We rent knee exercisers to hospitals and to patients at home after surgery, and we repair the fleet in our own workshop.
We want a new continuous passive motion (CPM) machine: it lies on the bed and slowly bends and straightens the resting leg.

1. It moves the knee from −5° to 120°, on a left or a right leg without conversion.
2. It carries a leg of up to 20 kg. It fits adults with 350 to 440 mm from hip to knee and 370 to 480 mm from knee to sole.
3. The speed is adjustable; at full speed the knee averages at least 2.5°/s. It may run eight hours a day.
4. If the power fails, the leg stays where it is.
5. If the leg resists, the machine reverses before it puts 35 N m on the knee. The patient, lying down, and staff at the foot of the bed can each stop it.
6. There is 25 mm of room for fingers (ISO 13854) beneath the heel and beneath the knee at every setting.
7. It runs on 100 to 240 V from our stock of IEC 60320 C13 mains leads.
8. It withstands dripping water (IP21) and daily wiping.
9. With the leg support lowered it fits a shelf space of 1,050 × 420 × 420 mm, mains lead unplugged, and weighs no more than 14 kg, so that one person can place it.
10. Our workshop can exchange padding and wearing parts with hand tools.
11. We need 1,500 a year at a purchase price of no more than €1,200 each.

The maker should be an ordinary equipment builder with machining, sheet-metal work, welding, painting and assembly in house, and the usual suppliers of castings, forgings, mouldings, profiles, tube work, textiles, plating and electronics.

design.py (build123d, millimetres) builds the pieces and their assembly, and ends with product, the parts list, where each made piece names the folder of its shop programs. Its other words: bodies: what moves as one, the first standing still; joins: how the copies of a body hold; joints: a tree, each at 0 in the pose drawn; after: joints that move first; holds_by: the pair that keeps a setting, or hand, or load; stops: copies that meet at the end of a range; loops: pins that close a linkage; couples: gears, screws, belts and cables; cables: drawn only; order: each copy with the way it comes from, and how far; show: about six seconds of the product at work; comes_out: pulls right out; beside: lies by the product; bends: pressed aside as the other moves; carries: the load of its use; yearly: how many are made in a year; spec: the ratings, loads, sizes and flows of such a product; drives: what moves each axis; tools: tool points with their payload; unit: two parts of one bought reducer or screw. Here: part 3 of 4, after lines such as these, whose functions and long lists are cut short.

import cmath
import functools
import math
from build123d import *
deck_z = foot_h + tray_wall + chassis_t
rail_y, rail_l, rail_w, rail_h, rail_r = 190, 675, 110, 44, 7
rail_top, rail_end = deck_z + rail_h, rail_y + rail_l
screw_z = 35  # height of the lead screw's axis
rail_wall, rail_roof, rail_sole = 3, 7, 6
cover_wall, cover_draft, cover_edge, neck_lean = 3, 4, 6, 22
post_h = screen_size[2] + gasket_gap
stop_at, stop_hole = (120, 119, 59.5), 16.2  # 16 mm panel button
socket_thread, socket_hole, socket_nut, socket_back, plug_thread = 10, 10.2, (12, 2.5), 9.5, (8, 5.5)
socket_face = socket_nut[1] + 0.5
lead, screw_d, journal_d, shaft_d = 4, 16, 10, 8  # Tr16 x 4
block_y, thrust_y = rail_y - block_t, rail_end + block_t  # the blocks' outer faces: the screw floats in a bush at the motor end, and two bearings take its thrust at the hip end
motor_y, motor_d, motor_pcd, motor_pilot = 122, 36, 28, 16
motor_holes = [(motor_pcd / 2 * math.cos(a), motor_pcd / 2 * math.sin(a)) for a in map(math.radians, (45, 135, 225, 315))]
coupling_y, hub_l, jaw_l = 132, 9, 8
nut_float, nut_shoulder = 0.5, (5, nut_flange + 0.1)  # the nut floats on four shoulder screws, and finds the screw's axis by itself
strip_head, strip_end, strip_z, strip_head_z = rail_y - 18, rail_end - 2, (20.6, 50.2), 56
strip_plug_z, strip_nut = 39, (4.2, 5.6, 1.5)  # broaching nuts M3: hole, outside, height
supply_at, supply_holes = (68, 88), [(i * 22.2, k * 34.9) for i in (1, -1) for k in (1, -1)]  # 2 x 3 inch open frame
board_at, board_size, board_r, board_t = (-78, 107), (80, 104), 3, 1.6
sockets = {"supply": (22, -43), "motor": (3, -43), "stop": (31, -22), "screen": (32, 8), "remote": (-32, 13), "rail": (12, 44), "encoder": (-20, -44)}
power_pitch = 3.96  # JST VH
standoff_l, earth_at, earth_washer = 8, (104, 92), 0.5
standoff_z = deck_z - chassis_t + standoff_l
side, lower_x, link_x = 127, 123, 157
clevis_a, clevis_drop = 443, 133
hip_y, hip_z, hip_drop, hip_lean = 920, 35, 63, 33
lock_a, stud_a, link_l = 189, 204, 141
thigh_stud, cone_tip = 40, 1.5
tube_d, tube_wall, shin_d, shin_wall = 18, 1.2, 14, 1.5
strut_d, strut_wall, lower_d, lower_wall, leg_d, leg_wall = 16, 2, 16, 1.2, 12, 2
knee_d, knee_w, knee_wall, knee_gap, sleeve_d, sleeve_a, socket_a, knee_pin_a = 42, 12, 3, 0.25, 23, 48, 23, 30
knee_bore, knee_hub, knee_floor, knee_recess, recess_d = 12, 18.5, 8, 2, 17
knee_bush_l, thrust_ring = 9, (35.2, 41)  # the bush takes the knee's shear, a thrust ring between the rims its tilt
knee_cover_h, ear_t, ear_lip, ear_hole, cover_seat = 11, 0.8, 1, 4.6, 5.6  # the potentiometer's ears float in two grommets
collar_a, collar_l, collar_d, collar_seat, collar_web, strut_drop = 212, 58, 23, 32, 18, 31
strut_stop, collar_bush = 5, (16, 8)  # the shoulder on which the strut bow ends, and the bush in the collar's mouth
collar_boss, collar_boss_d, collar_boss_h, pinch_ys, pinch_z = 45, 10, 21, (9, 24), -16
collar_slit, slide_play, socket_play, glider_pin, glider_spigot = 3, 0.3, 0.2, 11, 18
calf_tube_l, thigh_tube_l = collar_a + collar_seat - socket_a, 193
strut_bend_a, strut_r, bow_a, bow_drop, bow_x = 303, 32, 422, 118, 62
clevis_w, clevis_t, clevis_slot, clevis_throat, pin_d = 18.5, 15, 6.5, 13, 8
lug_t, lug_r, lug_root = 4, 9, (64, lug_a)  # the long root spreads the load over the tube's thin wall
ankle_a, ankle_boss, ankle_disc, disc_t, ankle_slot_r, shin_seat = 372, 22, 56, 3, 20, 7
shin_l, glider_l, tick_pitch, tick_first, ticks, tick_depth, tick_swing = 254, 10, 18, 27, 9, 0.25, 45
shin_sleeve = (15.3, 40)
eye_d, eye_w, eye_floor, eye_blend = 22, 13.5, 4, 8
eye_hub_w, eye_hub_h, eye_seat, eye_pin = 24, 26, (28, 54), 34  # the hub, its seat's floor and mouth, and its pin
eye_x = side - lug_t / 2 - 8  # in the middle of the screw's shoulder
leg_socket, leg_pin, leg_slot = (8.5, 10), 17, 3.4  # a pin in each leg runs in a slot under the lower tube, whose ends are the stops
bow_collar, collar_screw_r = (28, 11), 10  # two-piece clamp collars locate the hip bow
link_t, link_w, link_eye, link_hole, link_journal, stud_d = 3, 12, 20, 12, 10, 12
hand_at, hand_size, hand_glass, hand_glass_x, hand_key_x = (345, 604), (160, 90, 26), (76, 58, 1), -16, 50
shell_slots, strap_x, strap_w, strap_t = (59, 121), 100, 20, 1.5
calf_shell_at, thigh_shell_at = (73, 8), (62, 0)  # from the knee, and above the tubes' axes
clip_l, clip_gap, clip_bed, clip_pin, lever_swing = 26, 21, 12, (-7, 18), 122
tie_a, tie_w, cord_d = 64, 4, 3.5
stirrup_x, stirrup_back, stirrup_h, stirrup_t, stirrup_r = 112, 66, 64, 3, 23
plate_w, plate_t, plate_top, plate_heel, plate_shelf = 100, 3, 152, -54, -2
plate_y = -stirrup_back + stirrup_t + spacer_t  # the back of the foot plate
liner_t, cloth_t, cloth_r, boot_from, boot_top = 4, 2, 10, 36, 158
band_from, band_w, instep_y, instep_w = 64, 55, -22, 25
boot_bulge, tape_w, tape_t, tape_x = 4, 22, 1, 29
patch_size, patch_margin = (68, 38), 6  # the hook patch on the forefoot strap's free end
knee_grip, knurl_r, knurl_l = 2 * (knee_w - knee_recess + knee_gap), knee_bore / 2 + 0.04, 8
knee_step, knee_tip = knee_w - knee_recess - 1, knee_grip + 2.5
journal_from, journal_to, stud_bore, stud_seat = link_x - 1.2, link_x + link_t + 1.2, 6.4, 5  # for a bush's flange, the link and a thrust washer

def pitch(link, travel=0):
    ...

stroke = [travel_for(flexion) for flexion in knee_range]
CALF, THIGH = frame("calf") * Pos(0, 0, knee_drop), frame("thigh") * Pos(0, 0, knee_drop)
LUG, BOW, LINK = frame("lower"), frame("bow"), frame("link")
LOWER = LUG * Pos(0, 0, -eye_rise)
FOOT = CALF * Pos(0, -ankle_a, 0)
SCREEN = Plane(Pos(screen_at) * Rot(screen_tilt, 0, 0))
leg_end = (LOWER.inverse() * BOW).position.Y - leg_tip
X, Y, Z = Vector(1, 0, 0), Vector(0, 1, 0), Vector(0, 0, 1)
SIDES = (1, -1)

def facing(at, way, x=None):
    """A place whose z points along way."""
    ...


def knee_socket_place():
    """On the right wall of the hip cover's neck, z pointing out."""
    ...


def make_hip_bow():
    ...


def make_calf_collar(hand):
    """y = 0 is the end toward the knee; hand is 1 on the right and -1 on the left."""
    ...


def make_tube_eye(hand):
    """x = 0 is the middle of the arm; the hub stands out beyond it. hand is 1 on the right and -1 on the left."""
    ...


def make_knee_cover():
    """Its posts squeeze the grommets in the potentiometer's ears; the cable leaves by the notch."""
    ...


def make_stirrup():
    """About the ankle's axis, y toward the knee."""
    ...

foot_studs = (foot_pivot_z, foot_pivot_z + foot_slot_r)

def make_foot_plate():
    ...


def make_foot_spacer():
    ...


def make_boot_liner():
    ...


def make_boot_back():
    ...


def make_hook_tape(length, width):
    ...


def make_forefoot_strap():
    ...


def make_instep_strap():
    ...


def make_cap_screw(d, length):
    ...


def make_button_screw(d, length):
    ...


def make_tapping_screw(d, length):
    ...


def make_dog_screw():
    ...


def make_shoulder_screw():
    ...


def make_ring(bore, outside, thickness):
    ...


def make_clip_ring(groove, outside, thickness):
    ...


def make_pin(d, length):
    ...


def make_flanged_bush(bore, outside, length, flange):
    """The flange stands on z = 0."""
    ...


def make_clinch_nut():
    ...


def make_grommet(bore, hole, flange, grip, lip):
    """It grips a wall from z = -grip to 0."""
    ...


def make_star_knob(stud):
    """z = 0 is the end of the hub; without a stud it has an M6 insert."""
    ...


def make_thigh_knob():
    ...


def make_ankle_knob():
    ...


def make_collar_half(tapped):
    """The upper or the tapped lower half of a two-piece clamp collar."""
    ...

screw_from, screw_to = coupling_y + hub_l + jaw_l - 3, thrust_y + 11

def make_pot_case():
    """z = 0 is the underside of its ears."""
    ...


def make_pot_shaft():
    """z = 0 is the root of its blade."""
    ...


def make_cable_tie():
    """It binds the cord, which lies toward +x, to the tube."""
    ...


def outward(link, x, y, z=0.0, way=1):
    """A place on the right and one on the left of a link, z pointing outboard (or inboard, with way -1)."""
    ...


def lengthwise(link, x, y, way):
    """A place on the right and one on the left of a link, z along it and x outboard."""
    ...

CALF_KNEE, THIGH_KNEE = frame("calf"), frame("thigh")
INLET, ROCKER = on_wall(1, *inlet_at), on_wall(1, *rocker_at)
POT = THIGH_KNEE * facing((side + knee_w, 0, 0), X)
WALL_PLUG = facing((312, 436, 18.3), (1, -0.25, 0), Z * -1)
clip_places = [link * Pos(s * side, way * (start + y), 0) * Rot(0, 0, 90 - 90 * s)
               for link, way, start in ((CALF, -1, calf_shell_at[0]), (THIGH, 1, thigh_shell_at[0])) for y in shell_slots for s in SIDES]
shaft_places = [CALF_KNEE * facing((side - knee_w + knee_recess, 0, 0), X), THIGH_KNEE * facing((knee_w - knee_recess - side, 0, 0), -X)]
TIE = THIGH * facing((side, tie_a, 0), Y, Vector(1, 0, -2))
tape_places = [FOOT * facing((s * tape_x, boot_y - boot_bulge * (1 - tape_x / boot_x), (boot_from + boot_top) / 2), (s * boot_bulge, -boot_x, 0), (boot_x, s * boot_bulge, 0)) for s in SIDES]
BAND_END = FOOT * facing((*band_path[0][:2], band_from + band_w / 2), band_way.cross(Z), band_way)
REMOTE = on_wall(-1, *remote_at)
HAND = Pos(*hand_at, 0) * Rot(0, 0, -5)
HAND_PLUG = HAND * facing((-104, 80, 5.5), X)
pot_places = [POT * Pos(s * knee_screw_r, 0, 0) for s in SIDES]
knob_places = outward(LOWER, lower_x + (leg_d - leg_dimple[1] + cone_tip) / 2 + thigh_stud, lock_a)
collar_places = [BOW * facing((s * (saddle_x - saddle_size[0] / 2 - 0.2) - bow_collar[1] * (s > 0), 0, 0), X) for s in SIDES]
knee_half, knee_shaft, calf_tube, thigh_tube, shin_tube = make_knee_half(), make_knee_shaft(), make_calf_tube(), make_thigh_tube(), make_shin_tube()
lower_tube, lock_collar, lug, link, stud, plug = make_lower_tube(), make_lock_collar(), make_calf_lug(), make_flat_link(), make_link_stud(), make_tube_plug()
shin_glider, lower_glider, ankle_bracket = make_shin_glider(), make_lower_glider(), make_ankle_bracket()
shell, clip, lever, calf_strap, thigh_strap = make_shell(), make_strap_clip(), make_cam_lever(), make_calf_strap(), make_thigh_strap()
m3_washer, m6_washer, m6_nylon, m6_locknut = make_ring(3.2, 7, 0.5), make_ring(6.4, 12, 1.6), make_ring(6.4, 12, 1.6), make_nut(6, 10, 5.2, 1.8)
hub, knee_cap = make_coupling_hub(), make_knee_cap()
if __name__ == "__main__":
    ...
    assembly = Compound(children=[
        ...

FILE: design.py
        CALF * Pos(side, -collar_a, 0) * make_calf_collar(1),  # Right collar-1
        CALF * Pos(-side, -collar_a, 0) * make_calf_collar(-1),  # Left collar-1
        *[place * make_ring(shin_d + 0.1, *collar_bush) for place in lengthwise(CALF, side, -collar_a - collar_l, 1)],  # Collar bush
        *[place * make_cap_screw(5, 12) for y in pinch_ys for place in outward(CALF, side + collar_web / 2 - 4.5, -collar_a - y, pinch_z)],  # Pinch screw
        *[place * make_star_knob(20) for place in outward(CALF, side + shin_d / 2 + 20, -collar_a - collar_boss)],  # Shin knob
        *[place * calf_tube for place in lengthwise(CALF, side, -socket_a, -1)],  # Calf tube
        *[CALF * facing((s * side - lug_t / 2, 0, 0), X) * lug for s in SIDES],  # Calf lug
        *[place * make_shoulder_screw() for place in outward(LUG, side - lug_t / 2 - 16, 0, way=-1)],  # Shoulder screw
        *[place * m6_locknut for place in outward(LUG, side + lug_t / 2, 0)],  # Lug nut
        *[link_ * facing((s * side, 0, 0), X * way, Y * way) * knee_half for link_, way in ((CALF_KNEE, -1), (THIGH_KNEE, 1)) for s in SIDES],  # Knee half
        *[place * knee_shaft for place in shaft_places],  # Knee shaft
        *[place * Pos(0, 0, knee_w - knee_recess - knee_gap) * make_ring(*thrust_ring, 2 * knee_gap) for place in shaft_places],  # Thrust ring
        *[place * Pos(0, 0, knee_w - knee_recess + 2 * knee_gap) * make_ring(10.04, knee_bore, knee_bush_l) for place in shaft_places],  # Knee bush
        *[place * Pos(0, 0, 2 * (knee_w - knee_recess)) * make_ring(10.1, 16, 2 * knee_gap) for place in shaft_places],  # Knee shim
        *[place * Pos(0, 0, knee_grip + 0.05) * make_clip_ring(9.6, 14, 1) for place in shaft_places],  # Knee circlip
        *[place * make_pin(4, 22) for link_, way in ((CALF, -1), (THIGH, 1)) for place in outward(link_, side - 11, way * knee_pin_a)],  # Knee pin
        POT * Pos(0, 0, ear_lip) * make_pot_case(),  # Potentiometer-1
        shaft_places[0] * Pos(0, 0, knee_tip) * make_pot_shaft(),  # Potentiometer shaft-1
        *[place * Pos(0, 0, ear_lip + ear_t) * make_grommet(3, ear_hole, 7, ear_t, ear_lip) for place in pot_places],  # Sensor grommet
        POT * make_knee_cover(),  # Knee cover-1
        *[link_ * facing((s * side + way * knee_w, 0, 0), X * way) * knee_cap for link_, s, way in ((CALF_KNEE, 1, -1), (CALF_KNEE, -1, -1), (THIGH_KNEE, -1, 1))],  # Knee cap
        *[place * Pos(0, 0, cover_seat) * make_tapping_screw(2.9, 13) for place in pot_places],  # Knee cover screw
        *[place * thigh_tube for place in lengthwise(THIGH, side, socket_a, 1)],  # Thigh tube
        TIE * make_cable_tie(),  # Cable tie-1
        *[place * plug for place in lengthwise(THIGH, side, socket_a + thigh_tube_l, 1)],  # Tube plug
        *[place * stud for place in outward(THIGH, side, stud_a)],  # Link stud
        *[place * make_ring(6.4, 18, 1.6) for place in outward(THIGH, journal_to, stud_a)],  # Stud washer
        *[place * make_button_screw(6, 40) for place in outward(THIGH, journal_to + 1.6, stud_a)],  # Stud screw
        *[place * link for place in outward(LINK, link_x, 0)],  # Flat link
        *[place * make_flanged_bush(link_journal, link_hole, link_t + 1, 18) for y in (0, link_l) for place in outward(LINK, link_x, y, way=-1)],  # Link bush
        *[place * make_ring(link_journal + 0.2, 18, 1) for y in (0, link_l) for place in outward(LINK, link_x + link_t, y)],  # Link washer
        BOW * make_hip_bow(),  # Hip bow-1
        *[place * make_collar_half(True) for place in collar_places],  # Shaft collar
        *[place * make_collar_half(False) for place in collar_places],  # Collar cap
        *[place * facing((s * collar_screw_r, 4, bow_collar[1] / 2), Y) * make_cap_screw(4, 12) for place in collar_places for s in SIDES],  # Collar screw
        *[place * lower_glider for place in lengthwise(BOW * Pos(0, 0, hip_drop), lower_x, -leg_end, 1)],  # Lower glider
        *[BOW * Pos(s * lower_x, leg_pin - leg_end, hip_drop - lower_d / 2) * make_pin(3, 14) for s in SIDES],  # Leg pin
        *[LOWER * facing((s * lower_x, eye_seat[0], 0), Y, X) * lower_tube for s in SIDES],  # Lower tube

        LUG * Pos(eye_x, 0, 0) * make_tube_eye(1),  # Right eye-1
        LUG * Pos(-eye_x, 0, 0) * make_tube_eye(-1),  # Left eye-1
        *[place * make_pin(4, eye_hub_w) for place in outward(LOWER, eye_x - eye_w / 2, eye_pin)],  # Eye pin
        *[place * make_flanged_bush(pin_d, 10, 7.5, 15) for way in SIDES for place in outward(LUG, eye_x + way * eye_w / 2, 0, way=way)],  # Eye bush
        *[place * lock_collar for place in outward(LOWER, lower_x, lock_a)],  # Lock collar
        *[place * make_clip_ring(9, 18.5, 1.1) for place in outward(LOWER, journal_to + 0.1, lock_a)],  # Link clip
        *[place * make_thigh_knob() for place in knob_places],  # Thigh knob
        *[CALF * facing((s * side, -ankle_a - shin_seat, 0), Y, -X) * shin_tube for s in SIDES],  # Shin tube
        *[place * shin_glider for place in lengthwise(CALF, side, shin_l - ankle_a - shin_seat, -1)],  # Shin glider
        *[place * make_ring(shin_d + 0.1, *shin_sleeve) for place in lengthwise(CALF, side, shin_l - ankle_a - shin_seat, -1)],  # Shin sleeve
        *[CALF * Pos(s * side, shin_l - glider_pin - ankle_a - shin_seat, -6.5) * make_pin(3, 13) for s in SIDES],  # Glider pin
        *[place * ankle_bracket for place in outward(FOOT, side, 0)],  # Ankle bracket
        *[place * m6_washer for place in outward(FOOT, stirrup_x - stirrup_t - 0.2, 0, way=-1)],  # Ankle washer
        *[place * make_button_screw(6, 16) for place in outward(FOOT, stirrup_x - stirrup_t - 1.8, 0, way=-1)],  # Ankle screw
        FOOT * make_stirrup(),  # Stirrup-1
        *[place * make_clinch_nut() for place in outward(FOOT, stirrup_x - stirrup_t, -ankle_slot_r, way=-1)],  # Clinch nut
        *[place * make_ankle_knob() for place in outward(FOOT, stirrup_x + disc_t, -ankle_slot_r)],  # Ankle knob
        FOOT * make_foot_plate(),  # Foot plate-1
        *[FOOT * facing((0, plate_y + plate_t, z), -Y) * make_pin(6, 25) for z in foot_studs],  # Foot stud
        FOOT * facing((0, plate_y, sum(foot_studs) / 2), -Y) * make_foot_spacer(),  # Foot spacer-1
        FOOT * facing((0, -stirrup_back, foot_studs[0]), -Y) * m6_nylon,  # Pivot washer-1
        FOOT * facing((0, -stirrup_back, foot_studs[1]), -Y) * m6_washer,  # Knob washer-1
        FOOT * facing((0, -stirrup_back - 1.6, foot_studs[0]), -Y) * m6_locknut,  # Foot nut-1
        FOOT * facing((0, -stirrup_back - 1.6, foot_studs[1]), -Y) * make_star_knob(0),  # Foot knob-1
        FOOT * make_boot_liner(),  # Boot liner-1
        FOOT * Pos(0, 0, (boot_from + boot_top) / 2) * make_boot_back(),  # Boot back-1
        *[place * Pos(0, 0, cloth_t / 2) * make_hook_tape(tape_w, boot_top - boot_from) for place in tape_places],  # Hook tape
        FOOT * Pos(0, 0, band_from + band_w / 2) * make_forefoot_strap(),  # Forefoot strap-1
        BAND_END * Pos(-patch_margin - patch_size[0] / 2, 0, cloth_t / 2) * make_hook_tape(*patch_size),  # Hook patch-1
        FOOT * Pos(0, instep_y, 0) * make_instep_strap(),  # Instep strap-1
        *[place * shell for place in (CALF * Pos(0, -calf_shell_at[0], calf_shell_at[1]) * Rot(0, 0, 180), THIGH * Pos(0, *thigh_shell_at))],  # Shell
        *[CALF * Pos(0, -calf_shell_at[0] - y, 0) * calf_strap for y in shell_slots],  # Calf strap
        *[THIGH * Pos(0, thigh_shell_at[0] + y, 0) * thigh_strap for y in shell_slots],  # Thigh strap
        *[place * clip for place in clip_places],  # Strap clip
        *[place * facing((0, 0, -tube_d / 2 - 9), -Z) * make_dog_screw() for place in clip_places],  # Clip screw
        *[place * Pos(clip_pin[0], 0, clip_pin[1]) * lever for place in clip_places],  # Cam lever
        *[place * facing((clip_pin[0], -clip_l / 2, clip_pin[1]), Y) * make_pin(3, clip_l) for place in clip_places],  # Lever pin
    ])


# ---------------------------------------------------------------- product
def of(name, *numbers):
    return [f"{name}-{k}" for k in numbers]


def every(name, count):
    return of(name, *range(1, count + 1))


def spot(link, x, y, z):
    return list((link * Pos(x, y, z)).position)


def way_of(link, x, y, z):
    return list((link * Pos(x, y, z)).position - link.position)


def put(copies, way=None, travel=30):
    return {"put": [copies] if isinstance(copies, str) else copies, **({"from": list(way), "travel": travel} if way else {})}


def both_sides(name, travel=30, way=1, first=1):
    """A right and a left copy, each from its own side (from the middle, with way -1)."""
    return [put(f"{name}-{first + k}", X * (s * way), travel) for k, s in enumerate(SIDES)]


def group(name, *steps):
    return {"group": name, "steps": list(steps)}


def made(folder, material, finish, **more):
    return {"folder": folder, "material": material, "finish": finish, **more}


def bought(name, finish, material, grams, **more):
    return {"bought": name, "finish": finish, "material": material, "grams": grams, **more}


def thread(male, d, pitch, start, end):
    return {"male": male, "d": d, "pitch": pitch, "from": list(start), "to": list(end)}


def swing(a, b=None):
    """The range of link a against link b, over the carriage's stroke."""
    angle = lambda s: pitch(a, s) - (pitch(b, s) if b else 0)
    angles = [angle(stroke[0] + (stroke[1] - stroke[0]) * k / 100) - angle(0) for k in range(101)]
    return [round(min(angles), 2), round(max(angles), 2)]


calf_way, thigh_way, lower_way = (Vector(way_of(link_, 0, 1, 0)) for link_ in (CALF, THIGH, LOWER))
calf_up, thigh_up = (Vector(way_of(link_, 0, 0, 1)) for link_ in (CALF, THIGH))
STEEL, ALLOY, BLACK, WHITE, GREY = "stainless steel 304", "aluminium 6061-T6", "#1d1e22 plastic", "#eceef2 plastic", "#bfc2c2 plastic"
CLOTH, DRIVE, MOTOR = "#18191c fabric", "lead screw Tr16x4 x 750, ends machined, with flanged polymer nut", "DC motor 36 mm, 24 V 30 W, with Hall encoder and 27:1 gearhead: 220 rpm, 1 N m"
COUPLING, POT_NAME, STOP = "jaw coupling D20 L26, bores 8", "position potentiometer 10 kohm, conductive plastic, 340 degrees, 10 million cycles, flange mounting, blade shaft", "emergency stop 16 mm, latching, 1 NC, 250 V 5 A"
ROCKER_NAME, CORD = "rocker switch, two poles, lit green, 250 V 6 A", "mains cord 3 x 0.75 mm2, CEE 7/7 to IEC 60320 C13"
HAND_NAME = "hand-held terminal, 5 V 0.5 W: 3.5 inch serial touch display, latching stop key 1 NC, 2.5 m cord with six-pole M8 screw-lock plug"
motor_torque, peak_torque, motor_rpm, screw_efficiency = 1, 1.5, 220, 0.4  # N m at 1.6 A, and at the bridge's limit of 2.5 A
thrust = lambda torque: round(2 * math.pi * torque * screw_efficiency / (lead / 1000), -1)
socket_threads = [thread(True, socket_thread, 0.75, (0, 0, -cover_wall), (0, 0, socket_face)), thread(False, plug_thread[0], 1, (0, 0, socket_face), (0, 0, socket_face - plug_thread[1]))]

pieces = {
    "Rail": made("rail", "aluminium 6063-T6", "#d9dadc anodised aluminium"),
    "Slot lip": made("slot_lip", "rubber NBR", "#15171f rubber"),
    "Bearing block": made("bearing_block", ALLOY, "aluminium"),
    "Bush block": made("bush_block", ALLOY, "aluminium"),
    "Bearing retainer": made("bearing_retainer", "mild steel S235", "zinc steel"),
    "Motor bracket": made("motor_bracket", "steel DC01", "zinc steel"),
    "Control chassis": made("control_chassis", "mild steel S235", "zinc steel"),
    "Hip chassis": made("hip_chassis", "mild steel S235", "zinc steel"),
    "Control board": made("control_board", "FR4", "green"),
    "Sensor strip": made("sensor_strip", "FR4", "green"),
    "Control tray": made("control_tray", "ABS V0", "#a9a8a6 plastic"),
    "Hip tray": made("hip_tray", "ABS V0", "#a9a8a6 plastic"),
    "Control cover": made("control_cover", "ABS V0", WHITE),
    "Hip cover": made("hip_cover", "ABS V0", WHITE),
    "Screen gasket": made("screen_gasket", "foam", "#15171f rubber"),
    "Hip bearing": made("hip_bearing", "acetal (POM)", BLACK),
    "Carriage": made("carriage", ALLOY, "aluminium"),
    "Neck": made("neck", "structural steel S355", "blackened steel"),
    "Guide pad": made("guide_pad", "acetal (POM)", "white plastic"),
    "Strut bow": made("strut_bow", STEEL, "chrome"),
    "Clevis": made("clevis", STEEL, "stainless steel"),
    "Clevis pin": made("clevis_pin", "stainless steel 303", "stainless steel"),
    "Right collar": made("right_collar", ALLOY, "#26272c anodised aluminium"),
    "Left collar": made("left_collar", ALLOY, "#26272c anodised aluminium"),
    "Calf tube": made("calf_tube", STEEL, "stainless steel"),
    "Calf lug": made("calf_lug", STEEL, "stainless steel"),
    "Knee half": made("knee_half", "PA6-GF30", "#26272c plastic"),
    "Knee shaft": made("knee_shaft", "stainless steel 303", "stainless steel"),
    "Knee cover": made("knee_cover", "ABS", "#26272c plastic"),
    "Knee cap": made("knee_cap", "ABS", "#26272c plastic"),
    "Thigh tube": made("thigh_tube", STEEL, "stainless steel"),
    "Tube plug": made("tube_plug", ALLOY, "aluminium"),
    "Link stud": made("link_stud", "stainless steel 303", "stainless steel"),
    "Flat link": made("flat_link", STEEL, "stainless steel"),
    "Hip bow": made("hip_bow", "structural steel S355", "chrome"),
    "Lower glider": made("lower_glider", "acetal (POM)", "white plastic"),
    "Lower tube": made("lower_tube", STEEL, "stainless steel"),
    "Right eye": made("right_eye", ALLOY, "aluminium"),
    "Left eye": made("left_eye", ALLOY, "aluminium"),
    "Lock collar": made("lock_collar", STEEL, "stainless steel"),
    "Shin tube": made("shin_tube", STEEL, "stainless steel"),
    "Shin glider": made("shin_glider", "acetal (POM)", "white plastic"),
    "Ankle bracket": made("ankle_bracket", ALLOY, "#d9dadc anodised aluminium"),
    "Stirrup": made("stirrup", "aluminium 5052-H32", "#e2e3e4 anodised aluminium"),
    "Foot plate": made("foot_plate", "aluminium 5052-H32", "#26272c anodised aluminium"),
    "Foot spacer": made("foot_spacer", "aluminium 5052-H32", "#26272c anodised aluminium"),
    "Boot liner": made("boot_liner", "fabric", CLOTH),  # cloth laminated on foam
    "Boot back": made("boot_back", "fabric", CLOTH),
    "Hook tape": made("hook_tape", "fabric", "#2c2d33 fabric"),
    "Hook patch": made("hook_patch", "fabric", "#2c2d33 fabric"),
    "Forefoot strap": made("forefoot_strap", "fabric", "#232429 fabric"),
    "Instep strap": made("instep_strap", "fabric", "#232429 fabric"),
    "Shell": made("shell", "PP", GREY),
    "Calf strap": made("calf_strap", "fabric", "#232429 fabric"),
    "Thigh strap": made("thigh_strap", "fabric", "#232429 fabric"),
    "Strap clip": made("strap_clip", "PA6", BLACK),
    "Cam lever": made("cam_lever", "PA6", "#2b2d33 plastic"),
    "Lead screw": bought(DRIVE, "blackened steel", "steel C45", 885, threads=[thread(True, 10, 1, (0, 0, screw_to), (0, 0, thrust_y + 1))]),
    "Lead nut": bought(DRIVE, "#2a4fb5 plastic", "acetal (POM)", 20),
    "Gearmotor": bought(MOTOR, "zinc steel", "steel", 480, threads=[thread(False, 3, 0.5, (x, y, 0), (x, y, -7)) for x, y in motor_holes]),
    "Motor shaft": bought(MOTOR, "steel", "steel", 11),
    "Coupling hub": bought(COUPLING, "aluminium", ALLOY, 8, threads=[thread(False, 4, 0.7, (0, -10, hub_l / 2), (0, -3.5, hub_l / 2))]),
    "Coupling spider": bought(COUPLING, "red rubber", "TPU", 1),
    "Bearing outer ring": {"bought": "BEARING 6000"},
    "Bearing inner ring": {"bought": "BEARING 6000"},
    "Support ring": bought("spacer ring 10 x 14 x 3", "steel", "steel", 2),
    "Lock nut": bought("self-locking shaft nut M10x1, 16 across flats, 7 high", "zinc steel", "steel", 6, threads=[thread(False, 10, 1, (0, 0, 0), (0, 0, 7))]),
    "Rubber mount": bought("rubber mounting bush M3 with steel sleeve", "black rubber", "rubber NR", 0.5),
    "Buffer": {"bought": "FOOT 10x3"},
    "Rubber foot": bought("screw-on rubber foot 22 x 8.5 with steel washer", "black rubber", "rubber", 3),
    "Strip nut": bought("broaching nut M3 for circuit boards, knurled shank", "tin", "steel", 0.3, threads=[thread(False, 3, 0.5, (0, 0, 0.1 - board_t), (0, 0, strip_nut[2]))]),
    "Magnet": {"bought": "MAGNET 6x4"},
    "Power supply": bought("medical power supply, open frame 2 x 3 inch, 100-240 V to 24 V 65 W, with a fuse T2 A in each line", "#3f5a48 plastic", "FR4", 110),
    "Touch screen": bought("4.3 inch serial touch display with cover glass 112 x 74, 5 V 1.5 W", "#0d0f14 plastic", "glass", 110),
    "Stop switch": bought(STOP, BLACK, "PA6 V0", 10, threads=[thread(True, 16, 1, (0, 0, 0), (0, 0, -12))]),
    "Stop nut": bought("panel nut M16x1", "nickel", "brass C360", 2.8, threads=[thread(False, 16, 1, (0, 0, 0), (0, 0, 3))]),
    "Stop button": bought(STOP, "#b3141c plastic", "PC", 5),
    "Mains switch": bought(ROCKER_NAME, BLACK, "PA6 V0", 7),
    "Mains rocker": bought(ROCKER_NAME, "#1c6b45 plastic", "PC", 1),
    "Mains inlet": bought("IEC 60320 C14 inlet, 250 V 10 A", BLACK, "PA6 V0", 16),
    "Cord socket": bought(CORD, BLACK, "PVC", 30),
    "Wall plug": bought(CORD, BLACK, "PVC", 50),
    "Remote socket": bought("screw-lock socket M8, six poles, rear mounting M10x0.75, with pigtail and plug", "nickel", "brass C360", 5, threads=socket_threads),
    "Socket nut": bought("panel nut M10x0.75", "nickel", "brass C360", 1, threads=[thread(False, socket_thread, 0.75, (0, 0, 0), (0, 0, socket_nut[1]))]),
    "Hand control": bought(HAND_NAME, WHITE, "ABS", 150),
    "Hand screen": bought(HAND_NAME, "#0d0f14 plastic", "glass", 12),
    "Hand stop key": bought(HAND_NAME, "#b3141c plastic", "ABS", 1.5),
    "Hand plug": bought(HAND_NAME, "#8d9094 plastic", "PVC", 6),
    "Knee socket": bought("screw-lock socket M8, three poles, rear mounting M10x0.75, with 300 mm pigtail and plug", "nickel", "brass C360", 5, threads=socket_threads),
    "Knee plug": bought("screw-lock plug M8, three poles, moulded on a coiled cord", BLACK, "PVC", 4, threads=[thread(True, plug_thread[0], 1, (0, 0, 0), (0, 0, -plug_thread[1]))]),
    "Sensor grommet": bought("rubber grommet 3 x 4.6 x 7", "black rubber", "rubber EPDM", 0.1),
    "Potentiometer": bought(POT_NAME, "zinc steel", "steel", 6),
    "Potentiometer shaft": bought(POT_NAME, "aluminium", ALLOY, 1),
    "Cable tie": bought("cable tie 4 mm", BLACK, "PA6", 0.3),
    "Earth washer": bought("serrated lock washer DIN 6798 A4.3", "zinc steel", "spring steel", 0.2),
    "Earth lug": bought("ring terminal M4", "tin", "copper", 0.3),
    "Neck bush": bought("dry plain bush 5 x 6 x 6", "#55585c plastic", "PA6", 0.1),
    "Toe pin": bought("dowel pin ISO 8734 5 m6 x 16, hardened and ground", "steel", "steel", 2.4),
    "Tail pin": bought("spring pin ISO 8752 4 x 18", "steel", "spring steel", 1.1),
    "Journal bush": bought("dry flanged bush 10 x 12 x 12", "#55585c plastic", "PA6", 0.6),
    "Eye bush": bought("dry flanged bush 8 x 10 x 7.5", "#55585c plastic", "PA6", 0.5),
    "Link bush": bought("dry flanged bush 10 x 12 x 4", "#8d9094 plastic", "PA6", 0.4),
    "Link washer": bought("dry thrust washer 10 x 18 x 1", "#8d9094 plastic", "PA6", 0.2),
    "Stud washer": bought("large washer ISO 7093 M6, 6.4 x 18 x 1.6", "zinc steel", "steel", 2.8),
    "Knee bush": bought("dry plain bush 10 x 12 x 9", "#55585c plastic", "PA6", 0.4),
    "Thrust ring": bought("thrust washer 35 x 41 x 0.5, PTFE", "#55585c plastic", "PTFE", 0.4),
    "Collar bush": bought("dry plain bush 14 x 16 x 8", "#26272c plastic", "PA6", 0.5),
    "Shin sleeve": bought("nylon sleeve 14.1 x 15.3 x 40", "white plastic", "PA6", 1.3),
    "Hip bearing sleeve": bought("spacer sleeve 5.3 x 8 x 42", "zinc steel", "steel", 9),
    "Hip bearing screw": bought("flanged button screw ISO 7380-2 M5 x 45", "zinc steel", "steel", 8, threads=[thread(True, 5, 0.8, (0, 0, 0), (0, 0, -45))]),
    "Nut screw": bought("ultra-low-head shoulder screw 5 x 6, M4", "steel", "steel", 2.6, threads=[thread(True, 4, 0.7, (0, 0, -nut_shoulder[1]), (0, 0, -nut_shoulder[1] - 8))]),
    "Shaft collar": bought("clamp collar 12 x 28 x 11, tapped half", "blackened steel", "steel", 18,
                           threads=[thread(False, 4, 0.7, (s * collar_screw_r, -0.5, bow_collar[1] / 2), (s * collar_screw_r, -9.5, bow_collar[1] / 2)) for s in SIDES]),
    "Collar cap": bought("clamp collar 12 x 28 x 11, plain half", "blackened steel", "steel", 15),
    "Shoulder screw": bought("shoulder screw ISO 7379 8 x 16, M6", "steel", "steel", 14, threads=[thread(True, 6, 1, (0, 0, -16), (0, 0, -27))]),
    "Knee shim": bought("shim ring DIN 988 10 x 16 x 0.5", "blackened steel", "steel", 0.5),
    "Knee circlip": bought("circlip DIN 471 10 x 1", "blackened steel", "spring steel", 0.4),
    "Knee pin": bought("spring pin ISO 8752 4 x 22", "blackened steel", "spring steel", 1.3),
    "Eye pin": bought("spring pin ISO 8752 4 x 24", "steel", "spring steel", 1.4),
    "Glider pin": bought("spring pin 3 x 13", "steel", "spring steel", 0.4),
    "Leg pin": bought("spring pin ISO 8752 3 x 14", "steel", "spring steel", 0.4),
    "Lever pin": bought("grooved pin ISO 8741 3 x 26", "steel", "steel", 1.4),  # its ridges, 3.2 across, are not drawn
    "Clip screw": bought("set screw M4 x 10 with half dog point 2.5 x 1", "blackened steel", "steel", 0.7, threads=[thread(True, 4, 0.7, (0, 0, 0), (0, 0, -9))]),
    "End cap": bought("ribbed insert for tube 16 x 2", BLACK, "LDPE", 0.7),
    "Shin knob": bought("star knob 32, stud M6 x 20", BLACK, "PA6", 15, threads=[thread(True, 6, 1, (0, 0, 0), (0, 0, -20))]),
    "Thigh knob": bought("star knob 32, stud M6 x 40 with cone point", BLACK, "PA6", 19, threads=[thread(True, 6, 1, (0, 0, 0), (0, 0, -thigh_stud))]),
    "Foot knob": bought("star knob 32, insert M6", BLACK, "PA6", 12, threads=[thread(False, 6, 1, (0, 0, 0), (0, 0, 13))]),
    "Ankle knob": bought("fluted knob 24 with long steel neck, stud M6 x 10", BLACK, "PA6", 13, threads=[thread(True, 6, 1, (0, 0, 0), (0, 0, -10))]),
    **{name: {"bought": size} for size, names in {
        "ISO7380 M3x6": ["Board screw"], "ISO7380 M3x8": ["Switch screw"], "ISO7380 M3x10": ["Inlet screw", "Foot screw"], "ISO7380 M3x12": ["Motor screw"],
        "ISO7380 M4x10": ["Retainer screw"], "ISO7380 M5x8": ["Rail screw"], "ISO7380 M6x16": ["Ankle screw"], "ISO7380 M6x40": ["Stud screw"],
        "ISO4762 M3x6": ["Bracket screw"], "ISO4762 M4x12": ["Collar screw"], "ISO4762 M4x16": ["Pad screw"], "ISO4762 M5x12": ["Pinch screw"], "ISO4762 M5x35": ["Block screw"],
        "ISO4026 M4x5": ["Set screw"], "TAPPING 2.9x9.5": ["Screen screw"], "TAPPING 2.9x13": ["Knee cover screw"], "TAPPING 4.2x16": ["Cover screw"],
        "ISO4032 M3": ["Inlet nut"], "ISO4032 M4": ["Earth nut"], "ISO7040 M6": ["Lug nut", "Foot nut"], "CLINCH M6": ["Clinch nut"],
        "ISO7089 M3": ["Motor washer"], "ISO7089 M6": ["Ankle washer", "Knob washer"], "NYLON M6": ["Pivot washer"], "DIN6799 6": ["Clevis clip"], "DIN6799 9": ["Link clip"],
        "STANDOFF M3x8": ["Standoff"], "STUD M4x10": ["Earth stud"], "STUD M6x25": ["Foot stud"]}.items() for name in names},
}
# Set, pad, nut, motor, stud, ankle and hip bearing screws go on with threadlocker.
for name in ("Inlet screw", "Pinch screw", "Knee cover screw"):
    pieces[name]["finish"] = "blackened steel"
pieces["Ankle screw"]["finish"] = "zinc steel"

buckles = lambda *numbers: [c for name in ("Strap clip", "Clip screw", "Lever pin") for c in of(name, *numbers)]
pairs = lambda *names: [c for name in names for c in every(name, 2)]
bodies = {
    "base": ["Rail-1"],
    "screw": ["Lead screw-1", "Motor shaft-1", "Coupling spider-1", "Support ring-1", "Lock nut-1", *pairs("Coupling hub", "Set screw", "Bearing inner ring")],
    "carriage": ["Carriage-1", "Toe pin-1", "Magnet-1", "Lead nut-1", *every("Guide pad", 4), *every("Pad screw", 4), *every("Nut screw", 4)],
    "calf": ["Strut bow-1", "Clevis-1", "Clevis pin-1", "Clevis clip-1", "Right collar-1", "Left collar-1", "Shell-1", "Knee shaft-1", "Knee circlip-1", "Potentiometer shaft-1",
             "Neck-1", "Neck bush-1", "Tail pin-1", "Knee shim-1", "Thrust ring-1", "Knee bush-2",
             *pairs("Shin knob", "Calf tube", "Calf lug", "Shoulder screw", "Lug nut", "Knee half", "Knee cap", "Knee pin", "Calf strap", "End cap", "Collar bush"), *every("Pinch screw", 4), *buckles(1, 2, 3, 4)],
    "thigh": ["Shell-2", "Knee shaft-2", "Knee circlip-2", "Potentiometer-1", "Knee cover-1", "Knee cap-3", "Cable tie-1", "Knee shim-2", "Thrust ring-2", "Knee bush-1", *of("Knee half", 3, 4), *of("Knee pin", 3, 4),
              *pairs("Knee cover screw", "Sensor grommet", "Thigh tube", "Tube plug", "Link stud", "Stud washer", "Stud screw", "Thigh strap"), *buckles(5, 6, 7, 8)],
    "hip bow": ["Hip bow-1", *pairs("Shaft collar", "Collar cap", "Lower glider", "Leg pin"), *every("Collar screw", 4)],
    "lower link": ["Right eye-1", "Left eye-1", *pairs("Lower tube", "Eye pin", "Lock collar", "Link clip"), *every("Eye bush", 4)],
    "right thigh knob": ["Thigh knob-1"],
    "left thigh knob": ["Thigh knob-2"],
    "right link": ["Flat link-1", *of("Link bush", 1, 3), *of("Link washer", 1, 3)],
    "left link": ["Flat link-2", *of("Link bush", 2, 4), *of("Link washer", 2, 4)],
    "shin": pairs("Shin tube", "Shin glider", "Glider pin", "Shin sleeve", "Ankle bracket", "Ankle washer", "Ankle screw"),
    "stirrup": ["Stirrup-1", *pairs("Clinch nut", "Ankle knob")],
    "foot": ["Foot plate-1", "Foot spacer-1", "Foot nut-1", "Foot knob-1", "Boot liner-1", "Boot back-1", "Forefoot strap-1", "Hook patch-1", "Instep strap-1", "Pivot washer-1", "Knob washer-1",
             *pairs("Foot stud", "Hook tape")],
    **{f"buckle {k}": [f"Cam lever-{k}"] for k in range(1, 9)},
}

hands = list(zip((1, 2), ("Right", "Left"), SIDES))
straps = pairs("Calf strap", "Thigh strap")
joins = [
    *[[f"Buffer-{k}", "Bush block-1" if k <= 2 else "Bearing block-1", "glue"] for k in range(1, 5)],
    ["Journal bush-1", "Bush block-1", "press"], ["Neck bush-1", "Neck-1", "press"], ["Toe pin-1", "Carriage-1", "press"], ["Tail pin-1", "Clevis-1", "press"], ["Magnet-1", "Guide pad-1", "press"],
    *[[c, "Sensor strip-1", "press"] for c in every("Strip nut", 4)],
    *[[c, "Control chassis-1", "press"] for c in [*every("Standoff", 8), "Earth stud-1"]],  # self-clinching, as are the foot's studs and the stirrup's nuts
    ["Mains switch-1", "Control cover-1", "snap"], ["Screen gasket-1", "Control cover-1", "glue"],
    ["Cord socket-1", "Mains inlet-1", "press"],  # plugged in, and held by its contacts
    ["Clevis-1", "Strut bow-1", "weld"],  # TIG, as are the lugs and the lock collars
    ["Knee shaft-1", "Knee half-1", "press"], ["Knee shaft-2", "Knee half-4", "press"], ["Potentiometer shaft-1", "Knee shaft-1", "press"], ["Cable tie-1", "Thigh tube-1", "tie"],
    ["Knee bush-1", "Knee half-3", "press"], ["Knee bush-2", "Knee half-2", "press"], *[[f"Knee cap-{k}", c, "press"] for k, c in enumerate(of("Knee half", 1, 2, 4), 1)],
    *[[f"Knee pin-{k}", c, "press"] for k, c in enumerate(pairs("Calf tube", "Thigh tube"), 1)],
    *[j for k, hand, _ in hands for j in (
        [f"Calf lug-{k}", f"Calf tube-{k}", "weld"], [f"Lock collar-{k}", f"Lower tube-{k}", "weld"], [f"{hand} collar-1", f"Calf tube-{k}", "clamp"], [f"{hand} collar-1", "Strut bow-1", "clamp"],
        [f"Leg pin-{k}", "Hip bow-1", "press"], [f"Lower glider-{k}", "Hip bow-1", "press"], [f"Eye pin-{k}", f"{hand} eye-1", "press"], [f"Collar bush-{k}", f"{hand} collar-1", "press"],
        [f"Eye bush-{k}", f"{hand} eye-1", "press"], [f"Eye bush-{k + 2}", f"{hand} eye-1", "press"], [f"Link bush-{k}", f"Flat link-{k}", "press"], [f"Link bush-{k + 2}", f"Flat link-{k}", "press"],
        [f"Shin tube-{k}", f"Ankle bracket-{k}", "glue"], [f"Clinch nut-{k}", "Stirrup-1", "press"], [f"Foot stud-{k}", "Foot plate-1", "press"],
        [f"Shin sleeve-{k}", f"Shin tube-{k}", "glue"], [f"Glider pin-{k}", f"Shin tube-{k}", "press"], [f"End cap-{k}", f"{hand} collar-1", "press"], [f"Hook tape-{k}", "Boot back-1", "sew"])],
    *[[f"Lever pin-{k}", f"Strap clip-{k}", "press"] for k in range(1, 9)],
    *[[c, f"Shell-{k // 2 + 1}", "tie"] for k, c in enumerate(straps)],  # laced through the shell's slots, not knotted
    ["Boot liner-1", "Foot plate-1", "glue"],  # it lies on self-adhesive hook tape and peels off for washing
    ["Boot back-1", "Boot liner-1", "sew"], ["Forefoot strap-1", "Boot back-1", "sew"], ["Hook patch-1", "Forefoot strap-1", "sew"],
    ["Instep strap-1", "Boot liner-1", "sew"],  # at one end; the other closes with hook and loop
]

order = [
    group("strip", put("Sensor strip-1"), put(every("Strip nut", 4), -X, 10)),
    put("Rail-1"), put("@strip", -Y, rail_l + 5), put(every("Switch screw", 4), X, 15),
    *[put(c, Y, rail_l + 5) for c in pairs("Slot lip")],  # drawn through the empty rail by their leading ends
    group("neck", put("Neck-1"), put("Neck bush-1", -X, 15)),
    group("slide", put("Carriage-1"), put("@neck", Z, 20), put("Toe pin-1", X, 20),
          *[put(of(name, k, k + 2), X * s, 25) for name in ("Guide pad", "Pad screw") for k, _, s in hands],
          put("Magnet-1", X, 10), put("Lead nut-1", Y, 40), put(every("Nut screw", 4), Y, 20), put("Lead screw-1", Y, 240)),
    put("@slide", -Y, 700),
    group("block 1", put("Bush block-1"), put("Journal bush-1", -Y, 15), put(of("Buffer", 1, 2), Y, 10)), put("@block 1", -Y, 60), put(of("Block screw", 1, 2, 3, 4), -Y, 45),
    group("block 2", put("Bearing block-1"), put(of("Buffer", 3, 4), -Y, 10)), put("@block 2", Y, 60), put(of("Block screw", 5, 6, 7, 8), Y, 45),
    *[put([f"Bearing outer ring-{k}", f"Bearing inner ring-{k}"], Y, 50) for k in (2, 1)],
    put("Support ring-1", Y, 35), put("Lock nut-1", Y, 30), put("Bearing retainer-1", Y, 35), put(every("Retainer screw", 4), Y, 20),
    put("Coupling hub-2", -Y, 25), put("Set screw-2", Z, 15), put("Coupling spider-1", -Y, 15),
    group("chassis", put("Control chassis-1"), put([*every("Standoff", 8), "Earth stud-1"], -Z, 20)),
    put(["@chassis"], -Z, 60), put("Hip chassis-1", -Z), put(every("Rail screw", 8), -Z, 15),
    group("motor", put("Motor bracket-1"), put(every("Rubber mount", 4), Y, 15), put(["Gearmotor-1", "Motor shaft-1"], -Y), put(every("Motor washer", 4), Y, 25),
          put(every("Motor screw", 4), Y, 25), put("Coupling hub-1", Y, 20), put("Set screw-1", Z, 15)),
    {"put": ["@motor"], "path": [[0, -12, 0], [0, 0, 60]]}, put(pairs("Bracket screw"), Z, 50),
    put(["Power supply-1", "Control board-1", "Earth washer-1"], Z, 50), put("Earth lug-1", Z, 50), put([*every("Board screw", 8), "Earth nut-1"], Z, 50),
    put(["Control tray-1", "Hip tray-1"], -Z, 40), put(every("Rubber foot", 8), -Z, 15), put(every("Foot screw", 8), -Z, 20),
    put(of("Hip bearing", 1, 2), Z, 50), put(every("Hip bearing sleeve", 4), Z, 50),
    group("bow", put("Hip bow-1"), put(pairs("Shaft collar"), way_of(BOW, 0, 0, -1), 20), put(pairs("Collar cap"), way_of(BOW, 0, 0, 1), 20), put(every("Collar screw", 4), way_of(BOW, 0, 0, 1), 20)),
    put("@bow", Z, 50), put(of("Hip bearing", 3, 4), Z, 40), put(every("Hip bearing screw", 4), Z, 55),
    group("console", put("Control cover-1"), put("Screen gasket-1", -SCREEN.z_dir, 70), put("Touch screen-1", -SCREEN.z_dir, 70), put(every("Screen screw", 4), -SCREEN.z_dir, 60),
          put(["Stop switch-1", "Stop button-1"], Z, 45), put("Stop nut-1", -Z, 40),
          put(["Mains switch-1", "Mains rocker-1"], way_of(ROCKER, 0, 0, 1), 35), put("Mains inlet-1", way_of(INLET, 0, 0, 1), 40), put(pairs("Inlet screw"), way_of(INLET, 0, 0, 1), 15),
          put(pairs("Inlet nut"), way_of(INLET, 0, 0, -1), 10), put("Remote socket-1", way_of(REMOTE, 0, 0, -1), 15), put("Socket nut-1", way_of(REMOTE, 0, 0, 1), 10)),
    put("@console", Z, 80),
    group("hip end", put("Hip cover-1"), put("Knee socket-1", way_of(knee_socket_place(), 0, 0, -1), 15), put("Socket nut-2", way_of(knee_socket_place(), 0, 0, 1), 10)),
    put("@hip end", Z, 90),  # plugged to the strip first, then lowered between the bow's legs
    put(every("Cover screw", 10), -Z, 50),
    *[step for k, hand, s in hands for step in (
        group(f"lower {k}", put(f"Lower tube-{k}"), put(f"Lock collar-{k}", lower_way, 20)), put(f"@lower {k}", -lower_way, 150), put(f"Lower glider-{k}", -lower_way, 75),
        put(f"Leg pin-{k}", way_of(LOWER, 0, 0, -1), 20),
        group(f"eye {k}", put(f"{hand} eye-1"), put(f"Eye bush-{k}", X * s, 12), put(f"Eye bush-{k + 2}", X * -s, 12)), put(f"@eye {k}", -lower_way, 35), put(f"Eye pin-{k}", X * s, 25))],
    *[step for k, hand, s in hands for step in (
        group(f"slider {k}", put(f"Shin tube-{k}"), put(f"Shin glider-{k}", calf_way, 20), put(f"Glider pin-{k}", calf_up, 20), put(f"Shin sleeve-{k}", -calf_way, 260)),
        group(f"shin {k}", put(f"{hand} collar-1"), put(f"Collar bush-{k}", -calf_way, 15), put(f"@slider {k}", calf_way, 175)),
        group(f"calf {k}", put(f"Calf tube-{k}"), put(f"Calf lug-{k}", -calf_up, 15), put(f"Strap clip-{k}", -calf_way, 150), put(f"Strap clip-{k + 2}", -calf_way, 90), put(of("Clip screw", k, k + 2), -calf_up, 15)),
        group(f"knee {k}", put(f"Knee half-{(1, 4)[k - 1]}"), put(f"Knee shaft-{k}", X * -s, 35), put(f"Thrust ring-{k}", X * s, 20), put(f"Knee half-{(3, 2)[k - 1]}", X * s, 30),
              put(f"Knee bush-{k}", X * s, 15), put(f"Knee shim-{k}", X * s, 10), {"put": [f"Knee circlip-{k}"], "in_place": "opened"}))],
    group("sensor", put(["Potentiometer-1", "Potentiometer shaft-1"]), put(pairs("Sensor grommet"), X, 8)),
    group("frame", put("Strut bow-1"), put("Clevis-1", way_of(CALF, 0, bow_a - clevis_a, bow_drop - clevis_drop), 20),
          *[step for k, _, s in hands for step in (
              put(f"@shin {k}", calf_way, 70), put(f"End cap-{k}", calf_way, 15), put(f"@calf {k}", calf_way, 140), put(of("Pinch screw", k, k + 2), X * s, 25), put(f"Shin knob-{k}", X * s, 25),
              put(f"@knee {k}", calf_way, 35), put(f"Thigh tube-{k}", thigh_way, 35), put(of("Knee pin", k, k + 2), X * s, 30),
              put(f"Strap clip-{k + 4}", thigh_way, 120), put(f"Strap clip-{k + 6}", thigh_way, 60), put(of("Clip screw", k + 4, k + 6), -thigh_up, 15),
              put(f"Tube plug-{k}", thigh_way, 35), put(f"Link stud-{k}", X * s, 15))],
          *[step for k, name, up, way in ((1, "Calf", calf_up, calf_way), (2, "Thigh", thigh_up, thigh_way)) for step in (
              put(f"Shell-{k}", -up, 80), {"put": pairs(f"{name} strap"), "in_place": "threaded"}, put(of("Cam lever", *range(4 * k - 3, 4 * k + 1)), up, 20),
              put(of("Lever pin", *range(4 * k - 3, 4 * k + 1)), way, 28))],
          put("@sensor", X, 15), put("Knee cover-1", X, 15), put(pairs("Knee cover screw"), X, 20), put(pairs("Knee cap"), -X, 10), put("Knee cap-3", X, 10), {"put": ["Cable tie-1"], "in_place": "tied"}),
    put("@frame", Z, 80), put("Clevis pin-1", -X), put("Clevis clip-1", -calf_way, 15), put("Tail pin-1", -X), *both_sides("Shoulder screw", 35, -1), *both_sides("Lug nut", 15),
    *[step for k, _, s in hands for step in (
        group(f"link {k}", put(f"Flat link-{k}"), put(of("Link bush", k, k + 2), X * -s, 10)), put(f"@link {k}", X * s, 15), put(of("Link washer", k, k + 2), X * s, 10),
        put(f"Stud washer-{k}", X * s, 10), put(f"Stud screw-{k}", X * s, 50), put(f"Link clip-{k}", -lower_way, 20), put(f"Thigh knob-{k}", X * s, 55))],
    group("boot", put("Foot plate-1"), put(pairs("Foot stud"), calf_way, 30), put("Boot liner-1", calf_way + calf_up, 30), put("Boot back-1", -calf_way, 40), put(pairs("Hook tape"), -calf_way, 10),
          put("Forefoot strap-1", calf_up, 110), put("Hook patch-1", way_of(BAND_END, 0, 0, 1), 10), put("Instep strap-1", calf_way, 60), put("Foot spacer-1", -calf_way, 25)),
    group("foot", put("Stirrup-1"), *both_sides("Clinch nut", 10, -1), *both_sides("Ankle bracket", 10), *both_sides("Ankle knob", 20),
          put("@boot", calf_way, 35), put(["Pivot washer-1", "Knob washer-1"], -calf_way, 15), put(["Foot nut-1", "Foot knob-1"], -calf_way, 15)),
    put("@foot", -calf_way, 50), *both_sides("Ankle washer", 10, -1), *both_sides("Ankle screw", 22, -1),
    put("Cord socket-1", way_of(INLET, 0, 0, 1), 25), put("Wall plug-1", Z, 50), put("Knee plug-1", way_of(knee_socket_place(), 0, 0, 1), 15),
    put(["Hand control-1", "Hand screen-1", "Hand stop key-1", "Hand plug-1"], Z, 50),
]


def cable(d, colour, leaves, points, arrives, carriers=None):
    """A cable through the points, all on the base unless carriers names a body for each."""
    points = [Vector(p) for p in points]
    ways = [leaves, *((b - a).normalized() + (c - b).normalized() for a, b, c in zip(points, points[1:], points[2:])), arrives]
    return {"d": d, "finish": f"{colour} rubber", "through": [[body, list(p), list(Vector(w).normalized())] for body, p, w in zip(carriers or ["base"] * len(points), points, ways)]}


def socket(name, dx=0.0, dy=0.0, up=0.0):
    return board_at[0] + sockets[name][0] + dx, board_at[1] + sockets[name][1] + dy, standoff_z + board_t + up


def supply_plug(dx, end, up=0.0):
    """On the supply's mains plug (end 1) or its 24 V plug (end -1)."""
    return supply_at[0] + dx, supply_at[1] + end * 34, standoff_z + board_t + 10 + up


def coil(spine, radius, turns):
    """Four points a turn of a helix wound about a curve."""
    line, points = Edge.make_spline(spine), []
    for k in range(4 * turns + 1):
        centre, along = line.position_at(k / 4 / turns), line.tangent_at(k / 4 / turns)
        across = along.cross(Y).normalized()
        points.append(centre + across.rotate(Axis((0, 0, 0), along), 90 * k) * radius)
    return points


# Electrics
#   Mains, 100 to 240 V, 1 A: cord, inlet, two-pole rocker switch, power supply with a fuse in each line. The earth core ends on its own stud in the chassis,
#       to which the rail is screwed; the leg frame lies beyond the supply's double insulation.
#   24 V, 2.7 A: from the power supply to J1 of the control board, which has a 3 A fuse.
#   Motor rail, 24 V: J1, stop button (normally closed, on J2), H-bridge DRV8870, motor (1.6 A rated) on J3. The stop button cuts the bridge's supply. There is no brake: the screw locks itself.
#       The processor can't set the bridge's current limit: two amplifiers make it from the potentiometer's voltage, so that it falls as the linkage's leverage rises.
#       It allows 2.2 A (910 N) at -5 degrees, 1.3 A (520 N) at 30, 0.9 A (300 N) at 60, 0.7 A (220 N) at 90 and 0.5 A (140 N) at 120: about 55 N m at the knee beyond the leg's weight and friction.
#       While the bridge extends, and only then, the limit doesn't fall under 0.9 A (310 N): at short thighs the leg passes over centre from about 105 degrees, and must be lifted back.
#       The processor ramps each start, reads the shunt through an amplifier, and reverses at 30 N m or less.
#   5 V, 0.5 A: step-down converter on the board. It feeds the ATmega328P, the touch screen (J4, four cores), the hand control's socket (J5, six cores), the sensor strip (J6, five cores)
#       and the motor's encoder (J7, four cores). The knee's potentiometer hangs on the strip: by the coiled cord, its plug, the socket in the hip cover and a pigtail to the strip's far end.
#       No two plugs of the board are alike.
#   The potentiometer ends each stroke, and the encoder must agree with it within 3 degrees. The knee's shaft is clocked so that it gives 1.6 V at -5 degrees and 3.4 V at 120.
#   Guards, 5 V, which need no processor; it reads them through 220 kohm, and so can't override them. Each drive line passes a gate with two more inputs:
#       both ways, a latch. It is cleared by the hand control's stop key, by its plug being out (the machine runs only with the hand control screwed in), by the stop button,
#       by a potentiometer that reads under 1 V or over 4 V (plug out, or any core broken), by a current that stays at the limit, and at power-on. Only a new start sets it again;
#       extension: the front reed, and a comparator on the potentiometer, trimmed to -6.5 degrees at any thigh length;
#       flexion: the rear reed, and a comparator trimmed to 121 degrees.
#       Each reed shorts its line to ground. A line is fed from beyond its last reed, so a broken lead or track stops the motor too.
#   Every lead to the control cover has a loop, so that the cover can be lifted and unplugged.
inlet_pin = lambda u, v: spot(INLET, u, v, -28)
rocker_pin = lambda u, v: spot(ROCKER, u, v, -24)
cord_loops = [(225, 130, 36), (241, 172, 26), (230, 232, 12), (200, 289, 3.5), (167, 335, 3.5), (130, 385, 3.5), (122, 432, 3.5), (160, 446, 3.5), (202, 406, 3.5), (247, 379, 3.5),
              (315, 366, 3.5), (340, 338, 3.5), (314, 313, 3.5), (283, 340, 3.5), (294, 376, 10.5), (334, 400, 3.5), (364, 376, 3.5), (336, 322, 11), (274, 296, 3.5), (232, 338, 3.5),
              (252, 386, 11), (274, 440, 3.5), (330, 472, 3.5), (394, 455, 3.5), (405, 410, 3.5), (366, 350, 11), (322, 338, 18), (292, 362, 18.3)]
# The coil is drawn at rest; its 1.2 m of cord stretch evenly as the knee rises
cord_coil = coil([(102, 728, 41), (119, 745, 48), (144, 751, 65), (167, 755, 88), (174, 765, 118), (152, 797, 138)], 4.75, 40)
tie_spot = lambda along: spot(TIE, tube_d / 2 + cord_d / 2, 0, along)
strip_plug = lambda y: (rail_w / 2 - rail_wall - board_t - 3, y, strip_plug_z)
knee_lead = [spot(knee_socket_place(), 0, 0, socket_face + z) for z in (20, 24)]
socket_lead = lambda place, way: spot(place, way * (socket_thread / 2 - 0.5), 0, 2.2 - socket_back)
hank = [spot(HAND, -116 * math.cos(k * math.pi / 4), -70 * math.sin(k * math.pi / 4), 19.5 - 4.6 * k / 8) for k in range(1, 31)]
pot_outside = [spot(THIGH, side + 14, tie_a + 24, -20), tie_spot(tie_w + 6), tie_spot(0), spot(THIGH, side + 11, 42, -14), spot(POT, 16, -16, 2.3), spot(POT, 6, -6, 3)]
cables = [
    cable(6.5, "black", way_of(INLET, 0, 0, 1), [spot(INLET, 0, 0, 45), *cord_loops, spot(WALL_PLUG, 0, -42, -10)], way_of(WALL_PLUG, 0, 1, 0)),
    cable(1.8, "brown", -X, [inlet_pin(7, -2), (107, 107, 36), (107, 125, 37), rocker_pin(-8, -2.5)], X),
    cable(1.8, "blue", -X, [inlet_pin(-7, -2), (102, 97, 38), (103, 122, 42), rocker_pin(-8, 2.5)], X),

    cable(1.8, "brown", -X, [rocker_pin(8, -2.5), (102, 152, 39), (90, 176, 33), (72, 176, 33), (69, 150, 42), (71, 130, 45), supply_plug(3, 1, 4), supply_plug(3, 1)], -Z),
    cable(1.8, "blue", -X, [rocker_pin(8, 2.5), (101, 153, 44), (90, 180, 40), (68, 180, 40), (63, 152, 47), (65, 131, 47), supply_plug(-3, 1, 5), supply_plug(-3, 1)], -Z),
    cable(1.8, "green", -X, [inlet_pin(0, 3), (107, 89, 42), (102, 72, 42), (108, 55, 40), (122, 52, 32), (124, 58, 22), (110, 62, 19), (earth_at[0], earth_at[1] - 14, deck_z + 2),
                             (earth_at[0], earth_at[1] - 4.5, deck_z + earth_washer + 0.9)], Y),
    *[cable(1.8, colour, Z, [supply_plug(4 * s, -1), supply_plug(4 * s, -1, 3), (62 + 3 * s, 42, 39), (42, 23 - s, 27), (0, 17 - 1.2 * s, 21), (-38, 26 - 2 * s, 30), (-53 - 2 * s, 46, 42),
                             socket("supply", -s * power_pitch / 2, up=12), socket("supply", -s * power_pitch / 2)], -Z) for colour, s in (("red", 1), ("black", -1))],
    cable(1.8, "red", -Y, [(-13, motor_y - 96, screw_z), (-21, 19, 37), (-38, 30, 43), (-61, 49, 47), socket("motor", 1.5 * power_pitch, up=13), socket("motor", 1.5 * power_pitch)], -Z),
    cable(1.8, "black", -Y, [(13, motor_y - 96, screw_z), (7, 16, 37), (-24, 16, 42), (-46, 31, 46), (-73, 49, 48), socket("motor", -1.5 * power_pitch, up=14),
                             socket("motor", -1.5 * power_pitch)], -Z),
    cable(3, "black", (-1, 0, -1), [(-7, motor_y - 96, screw_z - 7), (-19, 26, 21), (-42, 35, 20), (-70, 45, 27), (-91, 53, 42), socket("encoder", up=12), socket("encoder")], -Z),
    *[cable(1.8, "red", -Z, [(stop_at[0], stop_at[1] + 3.5 * s, stop_at[2] - 29), (114, 125 + 3 * s, 22), (92, 138 + 2 * s, 22), (55, 140 + 2 * s, 42), (0, 132 + 2 * s, 59), (-36 - s, 124, 56),
                             (-45 - s, 100, 50), socket("stop", dy=s * power_pitch, up=13), socket("stop", dy=s * power_pitch)], -Z) for s in SIDES],
    cable(3, "grey", -SCREEN.z_dir, [spot(Location(SCREEN.offset(-cover_wall)), -42, 28, -post_h - board_t - 5), (-52, 136, 46), (-74, 144, 42), (-92, 128, 42), (-90, 104, 44), (-70, 96, 47),
                                     (-53, 105, 44), socket("screen", up=9), socket("screen")], -Z),
    cable(3, "grey", -Y, [socket_lead(REMOTE, -1), (-132, 100, 40), (-122, 80, 39), (-106, 66, 39), (-92, 78, 39), (-104, 100, 42), socket("remote", dy=-5, up=17),
                                                 socket("remote", up=7), socket("remote")], -Z),
    cable(3.5, "black", -Y, [strip_plug(strip_head), (44, 161, 44), (31, 156, 56), (0, 157, 63), (-44, 158, 54), socket("rail", 3, 2, 21), socket("rail", up=8), socket("rail")], -Z),
    cable(2.2, "black", Y, [strip_plug(strip_end), (50, rail_end + 7, 42), (60, rail_end + 11, 46), (69, rail_end - 2, 47), (64, 840, 47), (66, 820, 46), (82, 811, 44), (98, 822, 41), (98, 842, 38),
                            (82, 852, 35), (66, 840, 34), (62, 800, 35), (65, 752, 36), socket_lead(knee_socket_place(), 1)], way_of(knee_socket_place(), -1, 0, 0)),
    cable(cord_d, "black", way_of(knee_socket_place(), 0, 0, 1), knee_lead + cord_coil + pot_outside, way_of(POT, -1, 1, 0), ["base"] * len(knee_lead + cord_coil) + ["thigh"] * len(pot_outside)),
    cable(4.5, "grey", way_of(HAND, -1, 0, 0), [spot(HAND, -hand_size[0] / 2 - 14, 0, hand_size[2] / 2), spot(HAND, -108, -16, 19), *hank, spot(HAND_PLUG, 0, 0, 36)], way_of(HAND_PLUG, 0, 0, -1)),
]

locked = {"thigh length": 0}  # its knobs are tight while the machine runs
knobs = lambda turns: {f"{hand.lower()} thigh knob": 360 * turns for _, hand, _ in hands}

product = {
    "name": "Knee CPM machine",
    "yearly": 1500,
    "pieces": pieces,
    "bodies": bodies,
    "joins": joins,
